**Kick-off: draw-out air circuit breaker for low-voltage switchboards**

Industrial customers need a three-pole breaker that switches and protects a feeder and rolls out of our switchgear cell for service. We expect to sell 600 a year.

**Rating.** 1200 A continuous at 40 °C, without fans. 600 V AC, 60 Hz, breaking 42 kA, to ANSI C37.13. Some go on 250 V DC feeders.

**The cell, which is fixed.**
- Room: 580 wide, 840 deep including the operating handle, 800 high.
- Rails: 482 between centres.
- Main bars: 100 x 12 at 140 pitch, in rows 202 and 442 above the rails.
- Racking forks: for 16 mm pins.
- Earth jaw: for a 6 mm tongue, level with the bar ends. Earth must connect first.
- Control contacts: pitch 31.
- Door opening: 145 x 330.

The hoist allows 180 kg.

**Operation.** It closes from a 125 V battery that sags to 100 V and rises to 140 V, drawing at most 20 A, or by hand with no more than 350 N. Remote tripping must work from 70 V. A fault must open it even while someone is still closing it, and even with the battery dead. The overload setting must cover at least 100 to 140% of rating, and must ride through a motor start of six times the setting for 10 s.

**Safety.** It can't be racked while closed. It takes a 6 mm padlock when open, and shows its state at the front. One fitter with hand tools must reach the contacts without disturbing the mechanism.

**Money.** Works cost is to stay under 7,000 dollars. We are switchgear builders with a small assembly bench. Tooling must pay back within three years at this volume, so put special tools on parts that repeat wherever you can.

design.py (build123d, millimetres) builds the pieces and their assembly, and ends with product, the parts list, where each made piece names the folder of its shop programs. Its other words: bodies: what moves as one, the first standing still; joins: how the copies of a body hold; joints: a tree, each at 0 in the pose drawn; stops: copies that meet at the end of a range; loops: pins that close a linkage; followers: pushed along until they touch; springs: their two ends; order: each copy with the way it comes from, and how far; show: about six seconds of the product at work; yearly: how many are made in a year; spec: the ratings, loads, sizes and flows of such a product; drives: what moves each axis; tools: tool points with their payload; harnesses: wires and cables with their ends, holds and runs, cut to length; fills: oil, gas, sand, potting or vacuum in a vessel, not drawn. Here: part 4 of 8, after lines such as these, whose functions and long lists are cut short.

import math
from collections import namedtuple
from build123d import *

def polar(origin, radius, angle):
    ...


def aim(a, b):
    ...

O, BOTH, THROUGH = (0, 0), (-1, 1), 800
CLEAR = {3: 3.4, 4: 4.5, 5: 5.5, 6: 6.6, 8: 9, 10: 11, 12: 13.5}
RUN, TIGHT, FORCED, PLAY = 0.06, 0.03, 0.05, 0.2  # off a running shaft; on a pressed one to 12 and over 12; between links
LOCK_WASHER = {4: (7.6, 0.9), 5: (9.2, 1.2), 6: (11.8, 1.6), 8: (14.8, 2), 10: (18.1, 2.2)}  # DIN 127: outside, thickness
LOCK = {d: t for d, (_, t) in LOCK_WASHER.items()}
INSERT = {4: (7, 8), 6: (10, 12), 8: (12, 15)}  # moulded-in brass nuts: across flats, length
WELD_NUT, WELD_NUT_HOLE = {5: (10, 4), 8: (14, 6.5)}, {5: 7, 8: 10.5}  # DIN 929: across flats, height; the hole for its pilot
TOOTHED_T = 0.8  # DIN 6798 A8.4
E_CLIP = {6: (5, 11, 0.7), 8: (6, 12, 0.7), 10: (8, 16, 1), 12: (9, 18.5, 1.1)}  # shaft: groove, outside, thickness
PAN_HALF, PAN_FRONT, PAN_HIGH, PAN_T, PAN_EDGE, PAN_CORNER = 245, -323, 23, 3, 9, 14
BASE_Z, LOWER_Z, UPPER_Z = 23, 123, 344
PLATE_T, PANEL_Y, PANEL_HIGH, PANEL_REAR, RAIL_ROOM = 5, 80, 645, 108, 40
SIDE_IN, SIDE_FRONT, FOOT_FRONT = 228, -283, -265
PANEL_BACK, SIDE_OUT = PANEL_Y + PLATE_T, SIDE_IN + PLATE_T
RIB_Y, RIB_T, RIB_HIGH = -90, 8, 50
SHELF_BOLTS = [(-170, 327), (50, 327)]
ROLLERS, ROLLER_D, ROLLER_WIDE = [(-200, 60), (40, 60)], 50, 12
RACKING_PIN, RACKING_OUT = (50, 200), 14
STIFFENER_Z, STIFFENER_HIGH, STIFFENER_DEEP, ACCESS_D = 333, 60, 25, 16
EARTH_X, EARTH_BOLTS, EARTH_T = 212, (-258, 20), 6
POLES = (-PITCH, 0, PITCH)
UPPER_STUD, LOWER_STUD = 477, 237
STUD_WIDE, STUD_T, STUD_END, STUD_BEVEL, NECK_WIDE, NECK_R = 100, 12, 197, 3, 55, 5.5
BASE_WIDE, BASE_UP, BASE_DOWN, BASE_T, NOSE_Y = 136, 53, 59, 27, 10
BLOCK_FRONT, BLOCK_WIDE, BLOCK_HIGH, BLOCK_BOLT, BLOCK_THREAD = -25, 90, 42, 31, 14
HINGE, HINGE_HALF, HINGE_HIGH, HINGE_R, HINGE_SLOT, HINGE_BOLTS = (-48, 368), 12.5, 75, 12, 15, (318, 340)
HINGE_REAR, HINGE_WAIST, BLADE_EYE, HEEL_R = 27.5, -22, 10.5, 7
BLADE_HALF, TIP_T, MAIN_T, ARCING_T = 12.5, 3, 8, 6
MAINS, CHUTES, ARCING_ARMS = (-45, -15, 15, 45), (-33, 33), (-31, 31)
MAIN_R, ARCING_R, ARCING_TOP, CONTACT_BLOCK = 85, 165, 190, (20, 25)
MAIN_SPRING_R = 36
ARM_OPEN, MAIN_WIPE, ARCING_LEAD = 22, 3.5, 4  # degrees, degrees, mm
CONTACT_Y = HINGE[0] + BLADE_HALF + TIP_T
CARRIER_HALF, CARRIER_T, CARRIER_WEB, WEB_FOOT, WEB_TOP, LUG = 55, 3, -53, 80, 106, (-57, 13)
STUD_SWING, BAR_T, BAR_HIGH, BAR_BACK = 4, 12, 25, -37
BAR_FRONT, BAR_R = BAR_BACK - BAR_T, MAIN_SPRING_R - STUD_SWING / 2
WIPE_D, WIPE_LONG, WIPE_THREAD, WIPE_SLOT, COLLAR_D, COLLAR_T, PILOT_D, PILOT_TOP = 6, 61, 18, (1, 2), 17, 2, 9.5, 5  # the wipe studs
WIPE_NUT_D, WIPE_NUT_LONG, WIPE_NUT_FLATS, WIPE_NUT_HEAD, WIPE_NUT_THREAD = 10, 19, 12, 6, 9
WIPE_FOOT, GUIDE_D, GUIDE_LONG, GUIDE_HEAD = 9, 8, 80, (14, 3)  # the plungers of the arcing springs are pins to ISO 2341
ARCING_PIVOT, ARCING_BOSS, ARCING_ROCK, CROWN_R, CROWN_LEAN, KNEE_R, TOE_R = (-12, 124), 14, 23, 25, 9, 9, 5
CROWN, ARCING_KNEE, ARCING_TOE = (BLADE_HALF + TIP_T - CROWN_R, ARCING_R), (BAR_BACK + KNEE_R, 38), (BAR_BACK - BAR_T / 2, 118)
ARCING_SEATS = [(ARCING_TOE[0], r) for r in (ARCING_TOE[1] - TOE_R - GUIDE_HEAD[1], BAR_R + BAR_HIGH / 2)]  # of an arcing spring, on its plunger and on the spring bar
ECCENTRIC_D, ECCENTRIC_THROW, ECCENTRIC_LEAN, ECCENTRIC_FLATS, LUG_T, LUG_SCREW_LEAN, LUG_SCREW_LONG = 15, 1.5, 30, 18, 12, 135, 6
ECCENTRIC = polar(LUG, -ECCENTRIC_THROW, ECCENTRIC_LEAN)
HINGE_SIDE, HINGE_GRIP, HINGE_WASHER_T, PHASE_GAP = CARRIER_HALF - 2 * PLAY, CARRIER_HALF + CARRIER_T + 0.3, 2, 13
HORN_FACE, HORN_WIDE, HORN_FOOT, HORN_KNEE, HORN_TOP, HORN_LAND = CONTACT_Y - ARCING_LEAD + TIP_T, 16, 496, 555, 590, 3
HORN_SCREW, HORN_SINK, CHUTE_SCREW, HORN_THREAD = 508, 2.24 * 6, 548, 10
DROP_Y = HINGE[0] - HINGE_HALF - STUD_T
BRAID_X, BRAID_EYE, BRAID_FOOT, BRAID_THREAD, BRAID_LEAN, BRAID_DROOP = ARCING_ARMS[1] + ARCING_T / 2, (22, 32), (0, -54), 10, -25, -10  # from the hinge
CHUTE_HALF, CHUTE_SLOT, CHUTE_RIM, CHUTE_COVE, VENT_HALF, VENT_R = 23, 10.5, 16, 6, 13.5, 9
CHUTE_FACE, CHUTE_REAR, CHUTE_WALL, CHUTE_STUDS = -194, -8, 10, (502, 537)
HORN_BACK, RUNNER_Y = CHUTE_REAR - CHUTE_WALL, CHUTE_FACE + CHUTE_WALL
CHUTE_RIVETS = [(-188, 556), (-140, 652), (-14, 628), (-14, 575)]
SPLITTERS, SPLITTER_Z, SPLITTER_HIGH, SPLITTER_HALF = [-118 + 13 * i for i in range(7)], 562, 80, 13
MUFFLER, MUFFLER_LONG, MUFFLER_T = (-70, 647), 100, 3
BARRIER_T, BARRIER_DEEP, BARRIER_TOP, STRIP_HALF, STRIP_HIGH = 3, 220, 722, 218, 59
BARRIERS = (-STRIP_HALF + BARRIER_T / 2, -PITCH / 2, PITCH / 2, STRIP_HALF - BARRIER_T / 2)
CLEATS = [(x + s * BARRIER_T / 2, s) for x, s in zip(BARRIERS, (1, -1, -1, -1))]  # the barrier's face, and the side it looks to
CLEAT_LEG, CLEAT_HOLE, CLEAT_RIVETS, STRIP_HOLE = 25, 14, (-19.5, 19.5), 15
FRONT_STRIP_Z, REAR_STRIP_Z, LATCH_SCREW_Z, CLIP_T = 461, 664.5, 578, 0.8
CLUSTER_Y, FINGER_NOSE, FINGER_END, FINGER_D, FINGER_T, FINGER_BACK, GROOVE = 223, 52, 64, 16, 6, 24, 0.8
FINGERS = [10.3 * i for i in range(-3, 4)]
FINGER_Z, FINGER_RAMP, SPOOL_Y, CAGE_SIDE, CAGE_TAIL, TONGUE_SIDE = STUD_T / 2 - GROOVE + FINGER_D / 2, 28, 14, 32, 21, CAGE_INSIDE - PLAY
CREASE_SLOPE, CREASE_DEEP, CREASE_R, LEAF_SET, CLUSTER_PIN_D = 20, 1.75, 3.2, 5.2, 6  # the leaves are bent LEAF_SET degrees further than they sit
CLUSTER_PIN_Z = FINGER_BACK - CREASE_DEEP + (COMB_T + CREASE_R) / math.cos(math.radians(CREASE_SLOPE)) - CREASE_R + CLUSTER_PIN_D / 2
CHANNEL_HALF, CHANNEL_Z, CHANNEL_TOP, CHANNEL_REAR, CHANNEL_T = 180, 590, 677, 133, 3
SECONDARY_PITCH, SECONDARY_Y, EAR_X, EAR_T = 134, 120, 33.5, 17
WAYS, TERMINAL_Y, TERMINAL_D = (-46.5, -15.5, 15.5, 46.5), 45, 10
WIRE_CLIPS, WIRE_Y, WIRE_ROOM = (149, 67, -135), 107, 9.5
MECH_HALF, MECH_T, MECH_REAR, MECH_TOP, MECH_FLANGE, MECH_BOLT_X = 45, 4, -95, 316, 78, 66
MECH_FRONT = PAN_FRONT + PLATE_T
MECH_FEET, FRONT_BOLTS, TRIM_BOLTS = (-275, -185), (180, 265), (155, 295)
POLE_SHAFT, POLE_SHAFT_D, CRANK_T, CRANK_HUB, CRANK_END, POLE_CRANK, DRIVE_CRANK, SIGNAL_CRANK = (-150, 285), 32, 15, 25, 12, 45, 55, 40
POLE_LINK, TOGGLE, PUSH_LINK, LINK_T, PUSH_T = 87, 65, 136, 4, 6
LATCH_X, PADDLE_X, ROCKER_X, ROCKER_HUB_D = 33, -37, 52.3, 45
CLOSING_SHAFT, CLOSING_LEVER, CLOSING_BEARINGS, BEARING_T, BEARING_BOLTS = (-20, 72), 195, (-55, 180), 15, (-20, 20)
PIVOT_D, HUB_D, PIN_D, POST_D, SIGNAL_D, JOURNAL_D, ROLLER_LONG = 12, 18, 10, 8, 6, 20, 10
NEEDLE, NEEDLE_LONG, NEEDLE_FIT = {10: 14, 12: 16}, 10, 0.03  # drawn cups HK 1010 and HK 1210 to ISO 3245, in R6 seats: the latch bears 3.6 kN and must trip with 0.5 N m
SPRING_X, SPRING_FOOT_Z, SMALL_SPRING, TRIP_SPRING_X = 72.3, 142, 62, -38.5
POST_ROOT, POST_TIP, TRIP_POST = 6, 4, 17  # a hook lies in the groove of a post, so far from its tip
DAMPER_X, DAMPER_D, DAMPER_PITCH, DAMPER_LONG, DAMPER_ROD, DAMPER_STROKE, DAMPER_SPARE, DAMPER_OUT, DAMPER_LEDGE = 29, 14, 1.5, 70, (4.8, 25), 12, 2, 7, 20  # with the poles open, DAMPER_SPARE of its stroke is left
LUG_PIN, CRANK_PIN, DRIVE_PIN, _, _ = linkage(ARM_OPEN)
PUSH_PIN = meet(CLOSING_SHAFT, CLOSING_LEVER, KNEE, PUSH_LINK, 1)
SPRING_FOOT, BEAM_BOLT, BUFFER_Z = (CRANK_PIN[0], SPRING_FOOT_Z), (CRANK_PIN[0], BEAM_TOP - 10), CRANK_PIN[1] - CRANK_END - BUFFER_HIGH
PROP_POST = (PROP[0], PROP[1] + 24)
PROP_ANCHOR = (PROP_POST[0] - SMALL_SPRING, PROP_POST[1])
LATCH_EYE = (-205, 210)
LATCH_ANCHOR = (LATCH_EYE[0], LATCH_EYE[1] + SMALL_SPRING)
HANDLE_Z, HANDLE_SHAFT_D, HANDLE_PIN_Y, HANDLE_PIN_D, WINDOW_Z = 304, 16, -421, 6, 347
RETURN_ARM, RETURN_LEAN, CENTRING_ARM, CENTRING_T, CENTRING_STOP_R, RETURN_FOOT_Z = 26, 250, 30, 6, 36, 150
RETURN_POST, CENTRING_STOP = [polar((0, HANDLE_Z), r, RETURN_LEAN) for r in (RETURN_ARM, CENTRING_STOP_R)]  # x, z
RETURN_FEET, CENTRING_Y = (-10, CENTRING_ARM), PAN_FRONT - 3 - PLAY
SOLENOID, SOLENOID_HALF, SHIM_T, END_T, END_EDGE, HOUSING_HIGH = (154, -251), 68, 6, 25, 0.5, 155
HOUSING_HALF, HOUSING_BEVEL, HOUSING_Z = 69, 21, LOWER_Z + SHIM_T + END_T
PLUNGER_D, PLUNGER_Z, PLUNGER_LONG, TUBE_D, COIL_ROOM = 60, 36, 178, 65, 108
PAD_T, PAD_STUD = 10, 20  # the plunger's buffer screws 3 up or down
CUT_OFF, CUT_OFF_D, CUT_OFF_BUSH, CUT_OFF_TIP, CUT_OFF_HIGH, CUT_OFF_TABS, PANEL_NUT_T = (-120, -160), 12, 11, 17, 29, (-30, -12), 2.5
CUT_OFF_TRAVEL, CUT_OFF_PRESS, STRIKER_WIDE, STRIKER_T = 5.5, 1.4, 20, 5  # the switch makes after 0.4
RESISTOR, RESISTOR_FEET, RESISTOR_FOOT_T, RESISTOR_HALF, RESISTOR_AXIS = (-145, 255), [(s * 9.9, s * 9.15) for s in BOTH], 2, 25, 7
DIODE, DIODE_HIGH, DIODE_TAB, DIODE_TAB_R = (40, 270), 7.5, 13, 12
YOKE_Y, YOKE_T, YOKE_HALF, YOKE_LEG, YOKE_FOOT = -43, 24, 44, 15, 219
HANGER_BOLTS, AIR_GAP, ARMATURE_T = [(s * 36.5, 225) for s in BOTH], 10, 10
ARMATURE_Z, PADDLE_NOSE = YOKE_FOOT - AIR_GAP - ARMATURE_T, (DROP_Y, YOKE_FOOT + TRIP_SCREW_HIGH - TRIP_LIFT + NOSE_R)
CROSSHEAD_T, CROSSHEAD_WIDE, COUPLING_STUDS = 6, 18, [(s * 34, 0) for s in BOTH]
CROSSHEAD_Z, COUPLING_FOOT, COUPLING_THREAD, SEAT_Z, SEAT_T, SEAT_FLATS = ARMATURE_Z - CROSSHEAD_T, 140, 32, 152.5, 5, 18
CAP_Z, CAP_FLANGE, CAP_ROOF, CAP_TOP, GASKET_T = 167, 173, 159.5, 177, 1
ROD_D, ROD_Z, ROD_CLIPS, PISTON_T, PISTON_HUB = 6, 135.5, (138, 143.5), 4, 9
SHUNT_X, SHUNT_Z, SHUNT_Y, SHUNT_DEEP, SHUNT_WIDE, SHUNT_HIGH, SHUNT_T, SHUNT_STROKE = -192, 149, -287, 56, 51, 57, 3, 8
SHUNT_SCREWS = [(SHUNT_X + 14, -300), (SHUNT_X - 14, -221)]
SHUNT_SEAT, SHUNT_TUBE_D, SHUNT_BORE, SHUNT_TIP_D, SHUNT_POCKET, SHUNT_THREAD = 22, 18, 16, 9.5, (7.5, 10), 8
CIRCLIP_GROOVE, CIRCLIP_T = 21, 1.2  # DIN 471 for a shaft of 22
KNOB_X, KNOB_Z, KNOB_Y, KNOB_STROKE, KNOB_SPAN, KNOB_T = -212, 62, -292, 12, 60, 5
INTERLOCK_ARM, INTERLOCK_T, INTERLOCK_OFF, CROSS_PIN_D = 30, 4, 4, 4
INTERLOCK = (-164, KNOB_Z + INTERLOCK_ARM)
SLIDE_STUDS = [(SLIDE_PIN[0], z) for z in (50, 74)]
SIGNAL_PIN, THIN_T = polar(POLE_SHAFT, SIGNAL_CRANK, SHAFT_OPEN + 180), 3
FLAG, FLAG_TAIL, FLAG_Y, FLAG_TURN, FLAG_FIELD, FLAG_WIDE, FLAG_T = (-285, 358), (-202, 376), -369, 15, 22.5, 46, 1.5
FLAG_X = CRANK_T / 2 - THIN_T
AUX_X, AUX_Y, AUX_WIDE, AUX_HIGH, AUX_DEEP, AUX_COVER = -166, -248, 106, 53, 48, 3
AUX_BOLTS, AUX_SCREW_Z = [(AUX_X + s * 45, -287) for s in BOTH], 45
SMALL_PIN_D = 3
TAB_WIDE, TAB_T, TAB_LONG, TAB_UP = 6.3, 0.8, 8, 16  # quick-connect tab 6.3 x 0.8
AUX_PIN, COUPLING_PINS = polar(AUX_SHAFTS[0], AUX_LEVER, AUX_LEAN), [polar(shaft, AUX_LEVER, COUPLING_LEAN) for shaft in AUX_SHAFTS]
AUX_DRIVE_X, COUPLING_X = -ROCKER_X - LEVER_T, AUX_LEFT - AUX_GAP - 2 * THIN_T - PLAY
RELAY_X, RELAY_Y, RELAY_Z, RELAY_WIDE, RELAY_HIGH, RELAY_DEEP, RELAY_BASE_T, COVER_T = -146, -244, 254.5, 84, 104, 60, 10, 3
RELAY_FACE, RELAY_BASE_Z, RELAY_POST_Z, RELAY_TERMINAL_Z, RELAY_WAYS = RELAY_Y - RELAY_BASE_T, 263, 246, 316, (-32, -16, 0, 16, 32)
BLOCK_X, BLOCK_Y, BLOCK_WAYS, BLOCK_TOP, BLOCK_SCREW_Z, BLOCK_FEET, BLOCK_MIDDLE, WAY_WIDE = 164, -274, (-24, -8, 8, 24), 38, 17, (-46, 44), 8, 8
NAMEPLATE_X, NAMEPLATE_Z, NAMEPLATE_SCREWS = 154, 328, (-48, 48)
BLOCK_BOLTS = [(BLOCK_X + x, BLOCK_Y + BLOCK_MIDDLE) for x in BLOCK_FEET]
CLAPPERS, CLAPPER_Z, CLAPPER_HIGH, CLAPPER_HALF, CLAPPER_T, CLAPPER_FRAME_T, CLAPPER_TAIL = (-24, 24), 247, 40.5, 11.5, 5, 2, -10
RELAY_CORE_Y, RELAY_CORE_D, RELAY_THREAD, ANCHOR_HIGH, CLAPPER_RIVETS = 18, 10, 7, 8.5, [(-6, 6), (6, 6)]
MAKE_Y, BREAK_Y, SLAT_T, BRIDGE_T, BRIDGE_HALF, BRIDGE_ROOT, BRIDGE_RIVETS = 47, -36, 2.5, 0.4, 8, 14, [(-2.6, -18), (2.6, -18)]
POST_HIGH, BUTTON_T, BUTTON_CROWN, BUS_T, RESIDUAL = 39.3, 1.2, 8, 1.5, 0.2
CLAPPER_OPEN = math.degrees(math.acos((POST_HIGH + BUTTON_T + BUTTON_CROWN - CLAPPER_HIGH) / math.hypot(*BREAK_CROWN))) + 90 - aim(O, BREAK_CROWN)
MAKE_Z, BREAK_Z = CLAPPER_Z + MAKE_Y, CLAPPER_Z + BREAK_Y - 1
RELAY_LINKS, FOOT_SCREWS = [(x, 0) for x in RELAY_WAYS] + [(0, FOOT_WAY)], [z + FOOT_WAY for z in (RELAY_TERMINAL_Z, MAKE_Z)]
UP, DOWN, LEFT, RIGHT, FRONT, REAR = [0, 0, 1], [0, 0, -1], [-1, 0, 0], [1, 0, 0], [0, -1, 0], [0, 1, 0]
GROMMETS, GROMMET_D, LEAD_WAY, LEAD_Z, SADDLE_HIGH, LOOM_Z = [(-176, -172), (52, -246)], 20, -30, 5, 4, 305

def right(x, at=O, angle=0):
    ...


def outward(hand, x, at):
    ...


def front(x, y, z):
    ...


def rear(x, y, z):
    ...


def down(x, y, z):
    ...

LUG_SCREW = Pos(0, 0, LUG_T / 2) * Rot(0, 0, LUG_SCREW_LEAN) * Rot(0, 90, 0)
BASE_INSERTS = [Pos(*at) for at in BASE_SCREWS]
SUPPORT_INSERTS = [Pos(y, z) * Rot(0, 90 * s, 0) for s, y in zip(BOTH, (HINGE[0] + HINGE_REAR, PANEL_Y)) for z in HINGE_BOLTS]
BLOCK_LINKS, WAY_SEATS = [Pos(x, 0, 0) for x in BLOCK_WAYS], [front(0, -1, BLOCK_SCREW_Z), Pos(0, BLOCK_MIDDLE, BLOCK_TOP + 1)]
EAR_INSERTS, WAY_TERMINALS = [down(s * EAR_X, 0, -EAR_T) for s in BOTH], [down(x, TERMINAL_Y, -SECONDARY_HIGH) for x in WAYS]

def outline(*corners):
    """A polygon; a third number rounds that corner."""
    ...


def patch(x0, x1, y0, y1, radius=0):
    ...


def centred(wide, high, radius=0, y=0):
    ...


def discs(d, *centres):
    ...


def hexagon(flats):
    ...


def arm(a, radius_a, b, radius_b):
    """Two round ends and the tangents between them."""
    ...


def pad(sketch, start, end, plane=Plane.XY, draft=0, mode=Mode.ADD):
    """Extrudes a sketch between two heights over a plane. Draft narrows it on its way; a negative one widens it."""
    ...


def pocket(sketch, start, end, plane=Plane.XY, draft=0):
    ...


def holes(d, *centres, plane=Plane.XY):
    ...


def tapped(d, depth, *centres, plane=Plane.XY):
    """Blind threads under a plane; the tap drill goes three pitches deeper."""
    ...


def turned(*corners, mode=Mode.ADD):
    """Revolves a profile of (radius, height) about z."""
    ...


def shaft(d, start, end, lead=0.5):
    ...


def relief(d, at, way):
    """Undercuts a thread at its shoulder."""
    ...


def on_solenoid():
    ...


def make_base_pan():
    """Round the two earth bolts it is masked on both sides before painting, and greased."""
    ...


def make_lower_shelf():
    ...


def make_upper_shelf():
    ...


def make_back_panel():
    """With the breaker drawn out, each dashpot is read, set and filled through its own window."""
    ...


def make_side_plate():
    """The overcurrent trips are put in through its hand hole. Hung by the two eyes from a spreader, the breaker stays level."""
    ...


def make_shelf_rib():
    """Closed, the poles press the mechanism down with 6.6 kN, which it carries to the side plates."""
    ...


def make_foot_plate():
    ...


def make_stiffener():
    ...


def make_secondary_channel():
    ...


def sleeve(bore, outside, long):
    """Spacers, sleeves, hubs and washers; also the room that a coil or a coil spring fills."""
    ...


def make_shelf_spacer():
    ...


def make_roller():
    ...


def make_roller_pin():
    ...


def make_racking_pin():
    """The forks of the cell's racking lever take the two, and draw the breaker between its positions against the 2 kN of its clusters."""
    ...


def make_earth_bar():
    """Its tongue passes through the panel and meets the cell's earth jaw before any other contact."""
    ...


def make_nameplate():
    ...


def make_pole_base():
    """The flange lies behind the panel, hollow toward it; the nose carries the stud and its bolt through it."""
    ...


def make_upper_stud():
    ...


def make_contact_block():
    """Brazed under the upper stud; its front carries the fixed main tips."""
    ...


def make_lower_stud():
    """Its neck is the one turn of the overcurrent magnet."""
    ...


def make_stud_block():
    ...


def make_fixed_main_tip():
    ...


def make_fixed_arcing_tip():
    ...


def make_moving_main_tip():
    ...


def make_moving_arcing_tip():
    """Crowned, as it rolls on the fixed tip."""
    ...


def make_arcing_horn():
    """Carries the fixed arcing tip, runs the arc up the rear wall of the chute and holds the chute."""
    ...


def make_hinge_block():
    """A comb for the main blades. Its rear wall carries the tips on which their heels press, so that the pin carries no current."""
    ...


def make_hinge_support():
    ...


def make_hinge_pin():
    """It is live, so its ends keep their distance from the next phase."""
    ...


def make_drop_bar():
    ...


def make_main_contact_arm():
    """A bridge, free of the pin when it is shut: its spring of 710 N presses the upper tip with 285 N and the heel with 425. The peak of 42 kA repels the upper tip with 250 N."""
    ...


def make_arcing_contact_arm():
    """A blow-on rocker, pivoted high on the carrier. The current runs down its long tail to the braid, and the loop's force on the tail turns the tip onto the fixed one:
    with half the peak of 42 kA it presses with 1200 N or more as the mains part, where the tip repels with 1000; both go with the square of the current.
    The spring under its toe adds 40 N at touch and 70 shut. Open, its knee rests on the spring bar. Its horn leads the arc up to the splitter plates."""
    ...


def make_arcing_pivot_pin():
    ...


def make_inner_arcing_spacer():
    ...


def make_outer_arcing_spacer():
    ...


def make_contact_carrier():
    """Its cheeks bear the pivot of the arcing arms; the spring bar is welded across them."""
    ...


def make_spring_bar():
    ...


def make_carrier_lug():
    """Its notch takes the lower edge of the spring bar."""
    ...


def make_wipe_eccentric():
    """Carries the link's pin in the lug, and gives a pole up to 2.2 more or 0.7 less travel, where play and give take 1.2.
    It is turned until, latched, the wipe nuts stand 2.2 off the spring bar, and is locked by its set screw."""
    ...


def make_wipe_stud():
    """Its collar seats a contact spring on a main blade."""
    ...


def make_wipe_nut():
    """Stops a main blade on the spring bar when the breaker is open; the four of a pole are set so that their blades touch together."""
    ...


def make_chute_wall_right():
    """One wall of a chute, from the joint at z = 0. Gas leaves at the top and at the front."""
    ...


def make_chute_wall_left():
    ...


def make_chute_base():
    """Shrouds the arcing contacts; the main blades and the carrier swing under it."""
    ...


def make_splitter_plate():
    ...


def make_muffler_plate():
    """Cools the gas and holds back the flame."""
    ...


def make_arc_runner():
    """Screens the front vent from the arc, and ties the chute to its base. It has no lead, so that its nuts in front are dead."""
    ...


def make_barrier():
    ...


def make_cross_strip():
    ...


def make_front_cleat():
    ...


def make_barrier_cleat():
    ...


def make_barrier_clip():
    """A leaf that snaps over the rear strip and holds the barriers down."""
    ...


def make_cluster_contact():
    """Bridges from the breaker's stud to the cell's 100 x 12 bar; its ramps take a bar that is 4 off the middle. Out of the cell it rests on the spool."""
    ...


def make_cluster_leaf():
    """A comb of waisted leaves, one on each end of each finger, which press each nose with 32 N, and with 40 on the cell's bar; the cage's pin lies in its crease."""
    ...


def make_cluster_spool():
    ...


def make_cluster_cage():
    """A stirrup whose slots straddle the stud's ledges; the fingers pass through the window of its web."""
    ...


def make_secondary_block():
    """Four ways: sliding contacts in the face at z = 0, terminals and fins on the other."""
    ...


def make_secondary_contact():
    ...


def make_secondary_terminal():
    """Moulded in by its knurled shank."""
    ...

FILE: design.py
def make_contact_button():
    with BuildPart() as p:
        pad(discs(5), 0, 2 * BUTTON_T)
        with Locations(Pos(0, 0, BUTTON_T - BUTTON_CROWN)):
            Sphere(BUTTON_CROWN, mode=Mode.INTERSECT)
    return p.part


def make_contact_post():
    with BuildPart() as p:
        pad(hexagon(6), 0, POST_HIGH)
        shaft(4, -RELAY_THREAD, 1)
        relief(4, 0, -1)
    return p.part


def make_relay_link():
    with BuildPart() as p:
        pad(arm((0, MAKE_Z), 5, (0, RELAY_TERMINAL_Z), 5), 0, BUS_T)
        holes(4.2, (0, MAKE_Z), (0, RELAY_TERMINAL_Z))
    return p.part


def link_notches():
    return [patch(x - 5.5, x + 5.5, 0, math.copysign(RELAY_HIGH, z)) for x, z in RELAY_LINKS]


def make_relay_cover():
    with BuildPart() as p:
        pad(centred(RELAY_WIDE, RELAY_HIGH, 4), 0, RELAY_DEEP, draft=1)
        fillet(p.edges().group_by(Axis.Z)[-1], 2)
        pocket(centred(RELAY_WIDE - 2 * COVER_T, RELAY_HIGH - 2 * COVER_T, 2), 0, RELAY_DEEP - COVER_T, draft=1)
        for notch in link_notches():
            pocket(notch, 0, BUS_T + 0.5)
        holes(CLEAR[4], (0, RELAY_POST_Z - RELAY_Z))
    return p.part


def make_relay_post():
    with BuildPart() as p:
        pad(hexagon(8), 0, RELAY_DEEP - COVER_T)
        shaft(4, -RELAY_THREAD, 1)
        relief(4, 0, -1)
        tapped(4, RELAY_THREAD + 3, plane=Plane.XY.offset(RELAY_DEEP - COVER_T))
    return p.part


def make_terminal_block():
    """Four ways, each with a screw in its front, at y = 0, and one on top."""
    ribs = [x - 8 for x in BLOCK_WAYS] + [BLOCK_WAYS[-1] + 8]
    with BuildPart() as p:
        pad(patch(BLOCK_FEET[0] - 8, BLOCK_FEET[1] + 8, 0, 2 * BLOCK_MIDDLE, 3), 0, 8, draft=0.55)
        pad(patch(ribs[0], ribs[-1], 0, 2 * BLOCK_MIDDLE), 0, BLOCK_TOP, draft=0.55)
        fillet(p.edges().group_by(Axis.Z)[-1].sort_by(Axis.Y)[0], 1.5)
        for x in ribs:
            pad(patch(x - 1.8, x + 1.8, -9, 2 * BLOCK_MIDDLE), 0, BLOCK_TOP + 4, draft=0.55)
        fillet(p.edges().group_by(Axis.Z)[-1].filter_by(Axis.X), 2)
        for x in BLOCK_WAYS:
            pocket(patch(x - 5, x + 5, 4.5, 11.5, 1.5), 0, 9, draft=1)
        for x in BLOCK_FEET:
            pocket(discs(CLEAR[5], (x, BLOCK_MIDDLE)), 0, 8, draft=-1)
        add(each(terminal_link_blank(), BLOCK_LINKS), mode=Mode.SUBTRACT)
    return p.part


def terminal_link_blank():
    """Moulded in; it comes out at the two seats."""
    half = WAY_WIDE / 2
    with BuildPart() as p:
        pad(outline((-1, BLOCK_SCREW_Z - half), (BLOCK_MIDDLE + half, BLOCK_SCREW_Z - half, 2), (BLOCK_MIDDLE + half, BLOCK_TOP + 1), (BLOCK_MIDDLE - half, BLOCK_TOP + 1),
                    (BLOCK_MIDDLE - half, BLOCK_SCREW_Z + half, 2), (-1, BLOCK_SCREW_Z + half)), -half, half, Plane.YZ)
    return p.part


def make_terminal_link():
    with BuildPart() as p:
        add(terminal_link_blank())
        for seat in WAY_SEATS:
            tapped(4, 8, plane=Plane(seat))
    return p.part


# Standard parts
HEXAGON = {4: (7, 2.8, 3.2), 5: (8, 3.5, 4.7), 6: (10, 4, 5.2), 8: (13, 5.3, 6.8), 10: (16, 6.4, 8.4)}  # across flats, head, nut
THIN_NUT = {6: (10, 3.2), 8: (13, 4), 12: (18, 6), 14: (21, 7)}  # across flats, height


def hexagon_head(flats, high):
    pad(hexagon(flats), 0, high)
    turned((0, 0), (flats / 2, 0), (flats * 0.6, flats * 0.07), (flats * 0.6, high - flats * 0.07), (flats / 2, high), (0, high), mode=Mode.INTERSECT)


def make_bolt(d, long):
    with BuildPart() as p:
        hexagon_head(*HEXAGON[d][:2])
        shaft(d, -long, 1)
    return p.part


def make_nut(d):
    flats, _, high = HEXAGON[d]
    with BuildPart() as p:
        hexagon_head(flats, high)
        holes(d)
    return p.part


def make_thin_nut(d):
    with BuildPart() as p:
        hexagon_head(*THIN_NUT[d])
        holes(d)
    return p.part


def make_weld_nut(d):
    flats, high = WELD_NUT[d]
    with BuildPart() as p:
        pad(hexagon(flats), 0, high)
        pad(discs(WELD_NUT_HOLE[d] - PLAY), 0, -0.6)
        holes(d)
    return p.part


def make_plunger_buffer():
    """Screwed down until the cradle rests on its toe and the latch falls in, then locked."""
    with BuildPart() as p:
        shaft(30, 0, PAD_T, 1)
        shaft(8, -PAD_STUD, 1)
    return p.part


def make_cut_off_switch():
    """Its bush stands in the shelf. Its two nuts set it: the cut-off switch makes after the holding pawls have fallen in, and the blocking switch breaks just before."""
    with BuildPart() as p:
        pad(patch(-8.75, 8.75, -35, 14, 2), 5, CUT_OFF_HIGH)
        shaft(CUT_OFF_D, -CUT_OFF_BUSH, 6)
        for y in CUT_OFF_TABS:
            pad(centred(TAB_WIDE, TAB_T, y=y), CUT_OFF_HIGH, CUT_OFF_HIGH + TAB_LONG)
        pocket(discs(8), -CUT_OFF_BUSH, CUT_OFF_TRAVEL)
    return p.part


def make_cut_off_switch_plunger():
    with BuildPart() as p:
        turned((0, -CUT_OFF_TIP), (4 - RUN / 2, -CUT_OFF_TIP, 2.5), (4 - RUN / 2, 0), O)
    return p.part


def make_panel_nut():
    with BuildPart() as p:
        pad(hexagon(17), 0, PANEL_NUT_T)
        holes(CUT_OFF_D)
    return p.part


def make_economy_resistor():
    with BuildPart() as p:
        pad(outline((-7, 0), (7, 0), (7, 14, 4), (-7, 14, 4)), -13.5, 13.5, Plane.XZ)
        pad(discs(2, (0, RESISTOR_AXIS)), -RESISTOR_HALF, RESISTOR_HALF, Plane.XZ)
        for s in BOTH:
            pad(patch(0, s * 14, s * 5, s * 13.5), 0, RESISTOR_FOOT_T)
        holes(3.2, *RESISTOR_FEET)
    return p.part


def make_freewheel_diode():
    """A square bridge, of which only the plus and minus tabs are used."""
    with BuildPart() as p:
        pad(Rot(0, 0, 45) * centred(28.5, 28.5, 2), 0, DIODE_HIGH)
        with BuildSketch(Plane.XY.offset(DIODE_HIGH)):
            with PolarLocations(DIODE_TAB_R, 4):
                Rectangle(TAB_WIDE, TAB_T)
        extrude(amount=DIODE_TAB)
        holes(5.3)
    return p.part


def make_lock_washer(d, series=LOCK_WASHER):
    outside, t = series[d]
    with BuildPart() as p:
        pad(discs(outside), 0, t)
        holes(d + 0.2)
        pocket(patch(0, outside, -0.3, 0.3), 0, t)
    return p.part


def make_grooved_pin(d, long):
    """Drawn to the size over the ridges that its three grooves throw up."""
    with BuildPart() as p:
        shaft(d + FORCED, 0, long, 0.1 * d)
        pocket(discs(0.12 * d, *[polar(O, d / 2, a) for a in (30, 150, 270)]), 0, long)
    return p.part


def make_dowel(d, long):
    with BuildPart() as p:
        shaft(d, 0, long, 0.1 * d)
    return p.part


def make_clevis_pin():
    with BuildPart() as p:
        shaft(GUIDE_D, -GUIDE_LONG, 1, 1)
        pad(discs(GUIDE_HEAD[0]), 0, GUIDE_HEAD[1])
    return p.part


def make_set_screw(d, long):
    with BuildPart() as p:
        turned((0, -long), (0.4 * d, -long), (d / 2, 0.1 * d - long), (d / 2, 0), O)
        pocket(hexagon(d / 2), -0.39 * d, 0)
    return p.part


def make_opening_damper():
    """Turns the 21 J with which the poles open into heat over the last 10 of the crank's 26, so that they don't rebound. Its nose is at z = 0."""
    d, long = DAMPER_ROD
    with BuildPart() as p:
        shaft(DAMPER_D, -DAMPER_LONG, 0, 1)
        pocket(discs(d + RUN), 0, DAMPER_OUT - long - DAMPER_SPARE)
    return p.part


def make_opening_damper_rod():
    d, long = DAMPER_ROD
    with BuildPart() as p:
        shaft(d, DAMPER_OUT - long, DAMPER_OUT, 0.2)
    return p.part


def make_needle_bearing(d):
    """Pressed in, its needles enclose an F8 bore."""
    return sleeve(d + 0.02, NEEDLE[d], NEEDLE_LONG)


def insert_body(d):
    """A hexagon with a waist, sunk under z = 0."""
    flats, long = INSERT[d]
    with BuildPart() as p:
        for k, section in enumerate((hexagon(flats), discs(flats - 1), hexagon(flats))):
            pad(section, -k * long / 3, -(k + 1) * long / 3)
    return p.part


def insert_rooms(d, places):
    add(each(insert_body(d), places), mode=Mode.SUBTRACT)


def make_insert(d):
    with BuildPart() as p:
        add(insert_body(d))
        holes(d)
    return p.part


def make_cap_screw(d, long):
    with BuildPart() as p:
        turned((0, 0), (0.75 * d, 0), (0.75 * d, d, d / 10), (0, d))
        shaft(d, -long, 1)
        pocket(hexagon(d - 2), 0.45 * d, d)
    return p.part


def make_pan_screw(d, long):
    head, high = {3: (5.6, 2.4), 4: (8, 3.1), 5: (9.5, 3.7), 6: (12, 4.6)}[d]
    with BuildPart() as p:
        turned((0, 0), (head / 2, 0), (head / 2, high, 0.6 * high), (0, high))
        shaft(d, -long, 1)
        pocket(centred(d / 4, head + 1), high / 2, high)
    return p.part


def make_countersunk_screw(d, long):
    with BuildPart() as p:
        turned((0, 0), (1.12 * d, 0), (d / 2, -0.62 * d), (d / 2, -long), (0, -long))
        pocket(hexagon(d - 2), -0.4 * d, 0)
    return p.part


def make_threaded_rod(d, long):
    with BuildPart() as p:
        shaft(d, -long, 0)
    return p.part


def make_rivet(grip, d=4):
    head, high = 0.875 * d, 0.6 * d
    with BuildPart() as p:
        turned((0, high), (head, high, 0.95 * high), (head, 0), (d / 2, 0), (d / 2, -grip), (head, -grip), (head, -grip - high, 0.95 * high), (0, -grip - high))
    return p.part


def make_tubular_rivet(grip, d=4):
    bore, head, high = d / 2 - 0.5, d, 1
    with BuildPart() as p:
        turned((bore, high, 0.9), (head, high, 0.9), (head, 0), (d / 2, 0), (d / 2, -grip), (head, -grip), (head, -grip - high, 0.9), (bore, -grip - high, 0.9))
    return p.part


def make_magnet(d, t):
    with BuildPart() as p:
        shaft(d, 0, t, 0.2)
    return p.part


def make_grommet(t):
    r = GROMMET_D / 2
    with BuildPart() as p:
        turned((r - 3, 2, 1), (r + 3, 2, 1), (r + 3, 0), (r, 0), (r, -t), (r + 1, -t), (r, -t - 2), (r - 3, -t - 2, 1))
    return p.part


def make_circlip():
    lugs = [(s * 2.6, 13) for s in BOTH]
    with BuildPart() as p:
        pad(discs(25.4, (0, -0.6)) + discs(4.4, *lugs), 0, CIRCLIP_T)
        holes(CIRCLIP_GROOVE)
        holes(2, *lugs)
        pocket(patch(-0.6, 0.6, 0, 16), 0, CIRCLIP_T)
    return p.part


def make_e_clip(d):
    root, outside, t = E_CLIP[d]
    with BuildPart() as p:
        pad(discs(outside), 0, t)
        holes(root)
        pocket(patch(0, outside, -0.42 * root, 0.42 * root), 0, t)
    return p.part


def pulling(wire, outside, between, free, coils, pin=POST_ROOT):
    """A spring whose hooks lie round two pins so far apart."""
    return Spring(wire, outside, between + pin + wire, free, coils, (pin + wire) / 2)


# Coil springs; over is how far a hook reaches past the middle of its pin
Spring = namedtuple("Spring", "wire outside fitted free coils over", defaults=[0])
SPRINGS = {
    "Contact spring": Spring(3.2, 16.5, -BLADE_HALF - COLLAR_T - BAR_BACK, 25, 3),
    "Arcing spring": Spring(1.6, 12, math.dist(*ARCING_SEATS), 80, 18),
    "Opening spring": pulling(2.8, 20, CRANK_PIN[1] - SPRING_FOOT_Z, 112, 27),
    "Handle spring": pulling(1.1, 10, math.dist(RETURN_POST, (RETURN_FEET[0], RETURN_FOOT_Z)), 107, 82),
    "Centring spring": pulling(2.5, 16, HANDLE_Z - RETURN_FOOT_Z, 122, 39),
    "Latch spring": pulling(0.9, 9.5, SMALL_SPRING, 53, 39),
    "Calibration spring": Spring(0.5, 8.5, CAP_ROOF - ROD_CLIPS[1] - 0.7, 20.5, 5),
    "Coupling spring": Spring(1.8, 17, CROSSHEAD_Z - SEAT_Z, 51, 7.5),
    "Relay spring": pulling(0.7, 6, polar((0, CLAPPER_HIGH), CLAPPER_TAIL, CLAPPER_OPEN)[1] - ANCHOR_HIGH, 27, 23, SMALL_PIN_D),
    "Shunt trip spring": Spring(0.5, 6.5, SHUNT_STROKE + SHUNT_POCKET[1], 24, 11),
    "Knob spring": Spring(0.9, 11, KNOB_SPAN - 2 * KNOB_T - 0.7, 65, 16),
}


def make_spring(name):
    """The coils are a plain tube; hooks lie in the plane of x and z, and the length ends in the middle of their wire."""
    wire, outside, fitted, _, _, over = SPRINGS[name]
    eye = (outside - wire) * bool(over)
    with BuildPart() as p:
        add(Pos(0, 0, eye) * sleeve(outside - 2 * wire, outside, fitted - 2 * eye))
        if over:
            outer, inner = [arm((0, eye / 2), r, (0, fitted - eye / 2), r) for r in (outside / 2 - 0.1 * wire, outside / 2 - wire - 0.01)]
            pad((outer - inner) & patch(-outside, outside, 0, fitted), -wire / 2, wire / 2, Plane.XZ)
    return p.part


def hooked(name, a, b, post):
    """The place of a spring between two points on posts that lie along that way."""
    return Plane(a, x_dir=Vector(post).cross(Vector(b) - Vector(a)), z_dir=Vector(b) - Vector(a)).location * Pos(0, 0, -SPRINGS[name].over)


def each(piece, places):
    return [place * piece for place in places]


def raised(by, places):
    return [place * Pos(0, 0, by) for place in places]


def locked(d, places):
    """The same places, on top of lock washers."""
    return raised(LOCK[d], places)


def within(parents, places):
    return [parent * place for parent in parents for place in places]


STUDS = [(x, z) for z in (UPPER_STUD, LOWER_STUD) for x in POLES]
CHUTE_PLACES = [x + c for x in POLES for c in CHUTES]
BRAID_ENDS = [(s, x + s * BRAID_X, polar(HINGE, math.hypot(*at), aim(O, at) + turn), lean) for x in POLES for s in BOTH
              for at, turn, lean in ((BRAID_EYE, ARM_OPEN, ARM_OPEN + BRAID_LEAN), (BRAID_FOOT, 0, BRAID_DROOP))]
LINK_X, INNER_LINK_X = CRANK_T / 2 + PLAY, PUSH_T / 2 + PLAY
LINK_GRIP, CRADLE_GRIP, PIVOT_GRIP, THIN_GRIP = 2 * (LINK_X + LINK_T) + PLAY, 2 * (INNER_LINK_X + LINK_T) + PLAY, 2 * (MECH_HALF + MECH_T) + PLAY, 2 * (THIN_T + PLAY)
PLUNGER_GRIP = PLUNGER_D + PLAY
LINK_PINS = [(x, at) for at in (CRANK_PIN, LUG_PIN) for x in POLES] + [(0, DRIVE_PIN), (0, PUSH_PIN)]
THIN_PINS = [(FLAG_X - THIN_T - PLAY, FLAG), (FLAG_X, FLAG_TAIL), (AUX_DRIVE_X - THIN_T - PLAY, AUX_PIN), *[(COUPLING_X, at) for at in COUPLING_PINS]]
BRIDGES = [Pos(0, MAKE_Y, CLAPPER_T / 2 - BRIDGE_T), Pos(0, BREAK_Y, CLAPPER_T / 2 + SLAT_T) * Rot(0, 0, 180)]
CONTACT_POSTS = [Pos(x + s * way * BRIDGE_HALF, z, foot) for x in CLAPPERS for z, foot, way in ((MAKE_Z, BUS_T, 1), (BREAK_Z, 0, -1)) for s in BOTH]
BLOW_OUT = Pos(CLAPPERS[0], RELAY_Z + RELAY_HIGH / 2 - COVER_T) * Rot(1, 0, 0) * front(0, 0, POST_HIGH + 5)
RETURN_Y, PROP_SPRING_X = PAN_FRONT - 23, 36
HOOKED = {
    "Opening spring": [hooked("Opening spring", (s * SPRING_X, *SPRING_FOOT), (s * SPRING_X, *CRANK_PIN), RIGHT) for s in BOTH],
    "Handle spring": [hooked("Handle spring", (RETURN_FEET[0], RETURN_Y, RETURN_FOOT_Z), (RETURN_POST[0], RETURN_Y, RETURN_POST[1]), REAR)],
    "Centring spring": [hooked("Centring spring", *[(CENTRING_ARM, RETURN_Y, z) for z in (RETURN_FOOT_Z, HANDLE_Z)], REAR)],
    "Latch spring": [hooked("Latch spring", (x, *a), (x, *b), RIGHT) for x, a, b in ((PROP_SPRING_X, PROP_ANCHOR, PROP_POST), (TRIP_SPRING_X, LATCH_ANCHOR, LATCH_EYE))],
    "Relay spring": [hooked("Relay spring", *[(RELAY_X + x, RELAY_FACE - high, CLAPPER_Z + CLAPPER_TAIL) for high in (ANCHOR_HIGH, CLAPPER_HIGH)], RIGHT) for x in CLAPPERS],
}

if __name__ == "__main__":
    arms = [right(x, HINGE, ARM_OPEN) for x in POLES]
    clusters = [Pos(x, CLUSTER_Y, z) for x, z in STUDS]
    blocks = [Pos(x, SECONDARY_Y, CHANNEL_Z + CHANNEL_T + EAR_T) for x in (SECONDARY_PITCH, 0)]
    blocks += [Pos(x, SECONDARY_Y, CHANNEL_TOP - CHANNEL_T - EAR_T) * Rot(0, 180, 0) for x in (0, -SECONDARY_PITCH)]
    terminals = within(blocks, WAY_TERMINALS)
    cleats = [(x, s, y, z, way) for y, z, way in ((-BARRIER_DEEP, FRONT_STRIP_Z, 1), (0, REAR_STRIP_Z, -1)) for x, s in CLEATS]
    cleat_places = [Plane((x, y, z), x_dir=(s, 0, 0), z_dir=(0, 0, s * way)).location for x, s, y, z, way in cleats]
    solenoid_bolts = [at(x, y, z) for at, z in ((down, LOWER_Z - PAN_T), (Pos, UPPER_Z)) for x, y in on_solenoid()]
    signal_studs = [right(CRANK_T / 2, SIGNAL_PIN), outward(-1, -AUX_DRIVE_X, SIGNAL_PIN)]
    shunt, knob, forward = rear(SHUNT_X, SHUNT_Y, SHUNT_Z), rear(KNOB_X, KNOB_Y, KNOB_Z), Rot(0, -90, 0)
    wipe_studs, wipe_nuts = [[a * Pos(seat, MAIN_SPRING_R, x) * forward for a in arms for x in MAINS] for seat in (-BLADE_HALF, BAR_FRONT)]
    lugs, arcing_pivots = within(arms, [Pos(*ECCENTRIC, -CRANK_T / 2)]), within(arms, [Pos(*ARCING_PIVOT)])
    bases, hinge_ends = [front(x, PANEL_BACK, z) for x, z in STUDS], [outward(s, HINGE_GRIP + s * x, HINGE) for x in POLES for s in BOTH]
    base_bolts = raised(PLATE_T, within(bases, BASE_INSERTS))
    support_bolts, drop_bolts = [[at(x, y, z) for x in POLES for z in HINGE_BOLTS] for at, y in ((rear, PANEL_BACK), (front, DROP_Y))]
    interlock_studs = [right(-SIDE_IN, INTERLOCK), *[outward(-1, SIDE_OUT, at) for at in SLIDE_STUDS]]
    shelf_bolts, roller_nuts = [outward(s, PAN_HALF, at) for s in BOTH for at in SHELF_BOLTS], [outward(-s, -SIDE_IN, at) for s in BOTH for at in ROLLERS]
    racking_nuts, earth_bolts = [outward(-s, -SIDE_IN, RACKING_PIN) for s in BOTH], [down(EARTH_X, y, BASE_Z - PAN_T) for y in EARTH_BOLTS]
    earth_nuts, mechanism_nuts = [Pos(EARTH_X, y, BASE_Z + EARTH_T) for y in EARTH_BOLTS], [down(s * MECH_BOLT_X, y, LOWER_Z - PAN_T) for s in BOTH for y in MECH_FEET]
    anchors, beam_bolts = [[outward(s, MECH_HALF + MECH_T, at) for s in BOTH] for at in (SPRING_FOOT, BEAM_BOLT)]
    runner_nuts, chute_bolts = [front(x, CHUTE_FACE - 1.6, z) for x in CHUTE_PLACES for z in CHUTE_STUDS], [rear(x, CHUTE_REAR + 1.6, CHUTE_SCREW) for x in CHUTE_PLACES]
    yoke_bolts, hanger_bolts = [Pos(x, YOKE_Y, LOWER_STUD + STUD_T / 2 + YOKE_LEG) for x in POLES], [front(x + u, YOKE_Y - YOKE_T / 2, z) for x in POLES for u, z in HANGER_BOLTS]
    trip_screws, case_screws = [Pos(x + PADDLE_X, DROP_Y, ARMATURE_Z + ARMATURE_T) for x in POLES], [Pos(x, y, UPPER_Z + 2 * AUX_HIGH + 1) for x, y in AUX_BOLTS]
    shunt_screws, block_screws = [Pos(*at, LOWER_Z + SHUNT_T) for at in SHUNT_SCREWS], [Pos(*at, UPPER_Z + 8) for at in BLOCK_BOLTS]
    weld_nuts = [down(*at, z) for places, z in ((SHUNT_SCREWS, LOWER_Z - PAN_T), (AUX_BOLTS + BLOCK_BOLTS, UPPER_Z - PAN_T), ([(x, SECONDARY_Y) for x in WIRE_CLIPS], CHANNEL_TOP - CHANNEL_T)) for at in places]
    trim_bolts, plate_bolts = [[rear(s * MECH_BOLT_X, MECH_FRONT + MECH_T, z) for s in BOTH for z in heights] for heights in (TRIM_BOLTS, FRONT_BOLTS)]
    bearing_bolts = [down(x, CLOSING_SHAFT[0] + y, BASE_Z - PAN_T) for x in CLOSING_BEARINGS for y in BEARING_BOLTS]
    dashpots, closing_coil, shunt_coil = [Pos(x, YOKE_Y, 0) for x in POLES], Pos(*SOLENOID, HOUSING_Z), shunt * Pos(0, 0, SHUNT_T)
    couplings = within(dashpots, [Pos(*at) for at in COUPLING_STUDS])
    switches, terminal_block = [front(AUX_X, AUX_Y, UPPER_Z + i * AUX_HIGH) for i in range(2)], Pos(BLOCK_X, BLOCK_Y, UPPER_Z)
    relay = front(RELAY_X, RELAY_FACE, 0)
    magnets = [relay * Pos(x, CLAPPER_Z) for x in CLAPPERS]
    clappers, relay_coils = within(magnets, [Pos(0, 0, CLAPPER_HIGH) * Rot(CLAPPER_OPEN, 0, 0)]), within(magnets, [Pos(0, RELAY_CORE_Y, 2 * CLAPPER_FRAME_T)])
    bridges = within(clappers, BRIDGES)
    assembly = Compound(children=[
        Pos(0, 0, BASE_Z) * make_base_pan(),  # Base pan-1
        Pos(0, 0, LOWER_Z) * make_lower_shelf(),  # Lower shelf-1
        Pos(0, 0, UPPER_Z) * make_upper_shelf(),  # Upper shelf-1
        Pos() * make_back_panel(),  # Back panel-1
        *each(make_foot_plate(), [right(-SIDE_OUT), right(SIDE_IN)]),  # Foot plate
        *each(make_side_plate(), [right(-SIDE_OUT), right(SIDE_IN)]),  # Side plate
        Pos(0, RIB_Y, LOWER_Z) * make_shelf_rib(),  # Shelf rib-1
        *each(make_weld_nut(5), weld_nuts),  # Weld nut
        Pos(0, PANEL_BACK, STIFFENER_Z) * make_stiffener(),  # Stiffener-1
        Pos() * make_secondary_channel(),  # Secondary channel-1
        *each(make_shelf_spacer(), [outward(s, SIDE_OUT, at) for s in BOTH for at in SHELF_BOLTS]),  # Shelf spacer
        *each(make_lock_washer(6), shelf_bolts),  # Shelf lock washer
        *each(make_bolt(6, 16), locked(6, shelf_bolts)),  # Shelf bolt
        *each(make_roller(), [outward(s, SIDE_OUT + 0.5, at) for s in BOTH for at in ROLLERS]),  # Roller
        *each(make_roller_pin(), [outward(s, SIDE_OUT, at) for s in BOTH for at in ROLLERS]),  # Roller pin
        *each(make_lock_washer(10), roller_nuts),  # Roller lock washer
        *each(make_nut(10), locked(10, roller_nuts)),  # Roller nut
        *each(make_racking_pin(), [outward(s, SIDE_OUT, RACKING_PIN) for s in BOTH]),  # Racking pin
        *each(make_lock_washer(10), racking_nuts),  # Racking lock washer
        *each(make_nut(10), locked(10, racking_nuts)),  # Racking nut
        Pos(EARTH_X, 0, BASE_Z) * make_earth_bar(),  # Earth bar-1
        *each(sleeve(8.4, 15, TOOTHED_T), earth_bolts),  # Earth toothed washer
        *each(make_bolt(8, 45), raised(TOOTHED_T, earth_bolts)),  # Earth bolt
        *each(make_lock_washer(8), earth_nuts),  # Earth lock washer
        *each(make_nut(8), locked(8, earth_nuts)),  # Earth nut
        front(NAMEPLATE_X, PAN_FRONT, NAMEPLATE_Z) * make_nameplate(),  # Nameplate-1
        *each(make_pan_screw(4, 4), [front(NAMEPLATE_X + x, PAN_FRONT - 0.8, NAMEPLATE_Z) for x in NAMEPLATE_SCREWS]),  # Nameplate screw

        *each(make_pole_base(), bases),  # Pole base
        *each(make_insert(8), within(bases, BASE_INSERTS)),  # Pole base insert
        *each(make_lock_washer(8), base_bolts),  # Pole base lock washer
        *each(make_bolt(8, 20), locked(8, base_bolts)),  # Pole base bolt

        *each(make_upper_stud(), [Pos(x, 0, UPPER_STUD) for x in POLES]),  # Upper stud
        *each(make_lower_stud(), [Pos(x, 0, LOWER_STUD) for x in POLES]),  # Lower stud
        *each(make_stud_block(), [Pos(x, 0, z) for x, z in STUDS]),  # Stud block
        *each(sleeve(13, 37, 3), [rear(x, PANEL_BACK + BASE_T, z + BLOCK_BOLT) for x, z in STUDS]),  # Stud washer
        *each(make_cap_screw(12, 130), [rear(x, PANEL_BACK + BASE_T + 3, z + BLOCK_BOLT) for x, z in STUDS]),  # Stud bolt
        *each(make_contact_block(), [Pos(x, CONTACT_Y + TIP_T, UPPER_STUD - STUD_T / 2) for x in POLES]),  # Contact block
        *each(make_fixed_main_tip(), [right(x + u, (CONTACT_Y, HINGE[1] + r)) for r in (MAIN_R, 0) for x in POLES for u in MAINS]),  # Fixed main tip
        *each(make_arcing_horn(), [right(x) for x in CHUTE_PLACES]),  # Arcing horn
        *each(make_fixed_arcing_tip(), [right(x, (CONTACT_Y - ARCING_LEAD, HINGE[1] + ARCING_R)) for x in CHUTE_PLACES]),  # Fixed arcing tip
        *each(make_countersunk_screw(6, 20), [front(x, HORN_FACE, HORN_SCREW) for x in CHUTE_PLACES]),  # Horn screw
        *each(make_drop_bar(), [front(x, DROP_Y + STUD_T, 0) for x in POLES]),  # Drop bar
        *each(make_hinge_support(), [right(x) for x in POLES]),  # Hinge support
        *each(make_insert(8), [right(x) * at for x in POLES for at in SUPPORT_INSERTS]),  # Support insert
        *each(make_lock_washer(8), support_bolts),  # Support lock washer
        *each(make_cap_screw(8, 20), locked(8, support_bolts)),  # Support bolt
        *each(make_hinge_block(), [right(x, HINGE) for x in POLES]),  # Hinge block
        *each(sleeve(8.4, 18, 2), drop_bolts),  # Conical washer
        *each(make_bolt(8, 65), raised(2, drop_bolts)),  # Drop bar bolt
        *each(make_hinge_pin(), [right(x, HINGE) for x in POLES]),  # Hinge pin
        *each(sleeve(10.5, 20, HINGE_WASHER_T), hinge_ends),  # Hinge washer
        *each(make_e_clip(PIN_D), raised(HINGE_WASHER_T, hinge_ends)),  # Hinge pin clip
        *each(make_contact_carrier(), arms),  # Contact carrier
        *each(make_spring_bar(), arms),  # Spring bar
        *each(make_carrier_lug(), lugs),  # Carrier lug
        *each(make_wipe_eccentric(), within(lugs, [Rot(0, 0, ECCENTRIC_LEAN)])),  # Wipe eccentric
        *each(make_set_screw(6, LUG_SCREW_LONG), raised((ECCENTRIC_D - RUN / 2) / 2 + LUG_SCREW_LONG, within(lugs, [LUG_SCREW]))),  # Eccentric set screw
        *each(make_main_contact_arm(), [a * Pos(0, 0, x) for a in arms for x in MAINS]),  # Main contact arm
        *each(make_moving_main_tip(), [a * Pos(BLADE_HALF, r, x) for r in (MAIN_R, HEEL_R) for a in arms for x in MAINS]),  # Moving main tip
        *each(make_arcing_contact_arm(), [a * Pos(0, 0, x) for a in arms for x in ARCING_ARMS]),  # Arcing contact arm
        *each(make_arcing_pivot_pin(), arcing_pivots),  # Arcing pivot pin
        *each(make_e_clip(PIVOT_D), within(arcing_pivots, [Pos(0, 0, HINGE_GRIP), down(0, 0, -HINGE_GRIP)])),  # Arcing pivot clip
        *each(make_inner_arcing_spacer(), raised(PLAY + ARCING_T - BRAID_X, arcing_pivots)),  # Inner arcing spacer
        *each(make_outer_arcing_spacer(), within(arcing_pivots, [Pos(0, 0, x + PLAY) for x in (-CARRIER_HALF, BRAID_X)])),  # Outer arcing spacer
        *each(make_moving_arcing_tip(), [a * Pos(*polar(CROWN, CROWN_R - TIP_T, -CROWN_LEAN), x) * Rot(0, 0, -CROWN_LEAN) for a in arms for x in ARCING_ARMS]),  # Moving arcing tip
        *each(make_spring("Contact spring"), raised(COLLAR_T, wipe_studs)),  # Contact spring
        *each(make_wipe_stud(), wipe_studs),  # Wipe stud
        *each(make_wipe_nut(), wipe_nuts),  # Wipe nut
        *each(make_thin_nut(WIPE_D), raised(WIPE_NUT_LONG, wipe_nuts)),  # Wipe lock nut
        *each(make_spring("Arcing spring"), [a * rear(*ARCING_SEATS[1], x) for a in arms for x in ARCING_ARMS]),  # Arcing spring
        *each(make_clevis_pin(), [a * rear(*ARCING_SEATS[0], x) for a in arms for x in ARCING_ARMS]),  # Spring plunger
        *each(make_pan_screw(6, 8), [outward(s, s * x, at) for s, x, at, _ in BRAID_ENDS]),  # Braid screw

        *each(make_chute_wall_right(), [right(x) for x in CHUTE_PLACES]),  # Chute wall right
        *each(make_chute_wall_left(), [right(x) for x in CHUTE_PLACES]),  # Chute wall left
        *each(make_chute_base(), [right(x) for x in CHUTE_PLACES]),  # Chute base
        *each(make_splitter_plate(), [front(x, y, SPLITTER_Z) for x in CHUTE_PLACES for y in SPLITTERS]),  # Splitter plate
        *each(make_muffler_plate(), [Pos(x, *MUFFLER) for x in CHUTE_PLACES]),  # Muffler plate
        *each(make_arc_runner(), [right(x) for x in CHUTE_PLACES]),  # Arc runner
        *each(make_threaded_rod(8, 22), [rear(x, RUNNER_Y, z) for x in CHUTE_PLACES for z in CHUTE_STUDS]),  # Runner stud
        *each(sleeve(8.4, 16, 1.6), raised(-1.6, runner_nuts)),  # Runner washer
        *each(make_lock_washer(8), runner_nuts),  # Runner lock washer
        *each(make_nut(8), locked(8, runner_nuts)),  # Runner nut
        *each(make_rivet(2 * CHUTE_HALF - 6), [right(x + CHUTE_HALF - 3, at) for x in CHUTE_PLACES for at in CHUTE_RIVETS]),  # Chute rivet
        *each(sleeve(6.4, 12, 1.6), raised(-1.6, chute_bolts)),  # Chute washer
        *each(make_lock_washer(6), chute_bolts),  # Chute lock washer
        *each(make_bolt(6, 20), locked(6, chute_bolts)),  # Chute bolt
        *each(make_barrier(), [right(x) for x in BARRIERS]),  # Barrier
        *each(make_cross_strip(), [front(0, -BARRIER_DEEP, FRONT_STRIP_Z), front(0, BARRIER_T, REAR_STRIP_Z)]),  # Cross strip
        *each(make_front_cleat(), cleat_places[:len(CLEATS)]),  # Front cleat
        *each(make_barrier_cleat(), cleat_places[len(CLEATS):]),  # Barrier cleat
        *each(make_tubular_rivet(2 * BARRIER_T), [outward(s, s * x + BARRIER_T, (y + way * CLEAT_HOLE, z + v)) for x, s, y, z, way in cleats for v in CLEAT_RIVETS]),  # Barrier rivet
        *each(make_tubular_rivet(2 * BARRIER_T), [Pos(x + s * CLEAT_HOLE, y - way * BARRIER_T, z + v) * Rot(90 * way, 0, 0) for x, s, y, z, way in cleats for v in CLEAT_RIVETS]),  # Strip rivet
        *each(make_barrier_clip(), [Pos(x, 0, 0) for x in POLES]),  # Barrier clip
        *each(make_pan_screw(5, 8), [front(x, PANEL_Y - CLIP_T, LATCH_SCREW_Z) for x in POLES]),  # Barrier clip screw

        *each(make_cluster_cage(), clusters),  # Cluster cage
        *each(make_cluster_contact(), [c * Rot(0, a, 0) * right(x) for c in clusters for a in (0, 180) for x in FINGERS]),  # Cluster contact
        *each(make_cluster_leaf(), [c * Rot(a, 0, 0) * Pos(0, 0, FINGER_BACK) for c in clusters for a in (0, 180)]),  # Cluster leaf
        *each(make_cluster_spool(), [c * right(0, (SPOOL_Y, 0)) for c in clusters]),  # Cluster spool
        *each(make_dowel(CLUSTER_PIN_D, 90), [c * right(-45, (0, s * CLUSTER_PIN_Z)) for c in clusters for s in BOTH]),  # Cluster pin
        *each(make_grooved_pin(CROSS_PIN_D, 22), [c * outward(s, 23, (SPOOL_Y, 0)) for c in clusters for s in BOTH]),  # Spool pin
        *each(make_secondary_block(), blocks),  # Secondary block
        *each(make_secondary_contact(), [block * Pos(x, 0, 0) for block in blocks for x in WAYS]),  # Secondary contact
        *each(make_secondary_terminal(), terminals),  # Secondary terminal
        *each(make_pan_screw(5, 8), raised(1.5, terminals)),  # Secondary terminal screw
        *each(make_insert(6), within(blocks, EAR_INSERTS)),  # Secondary block insert
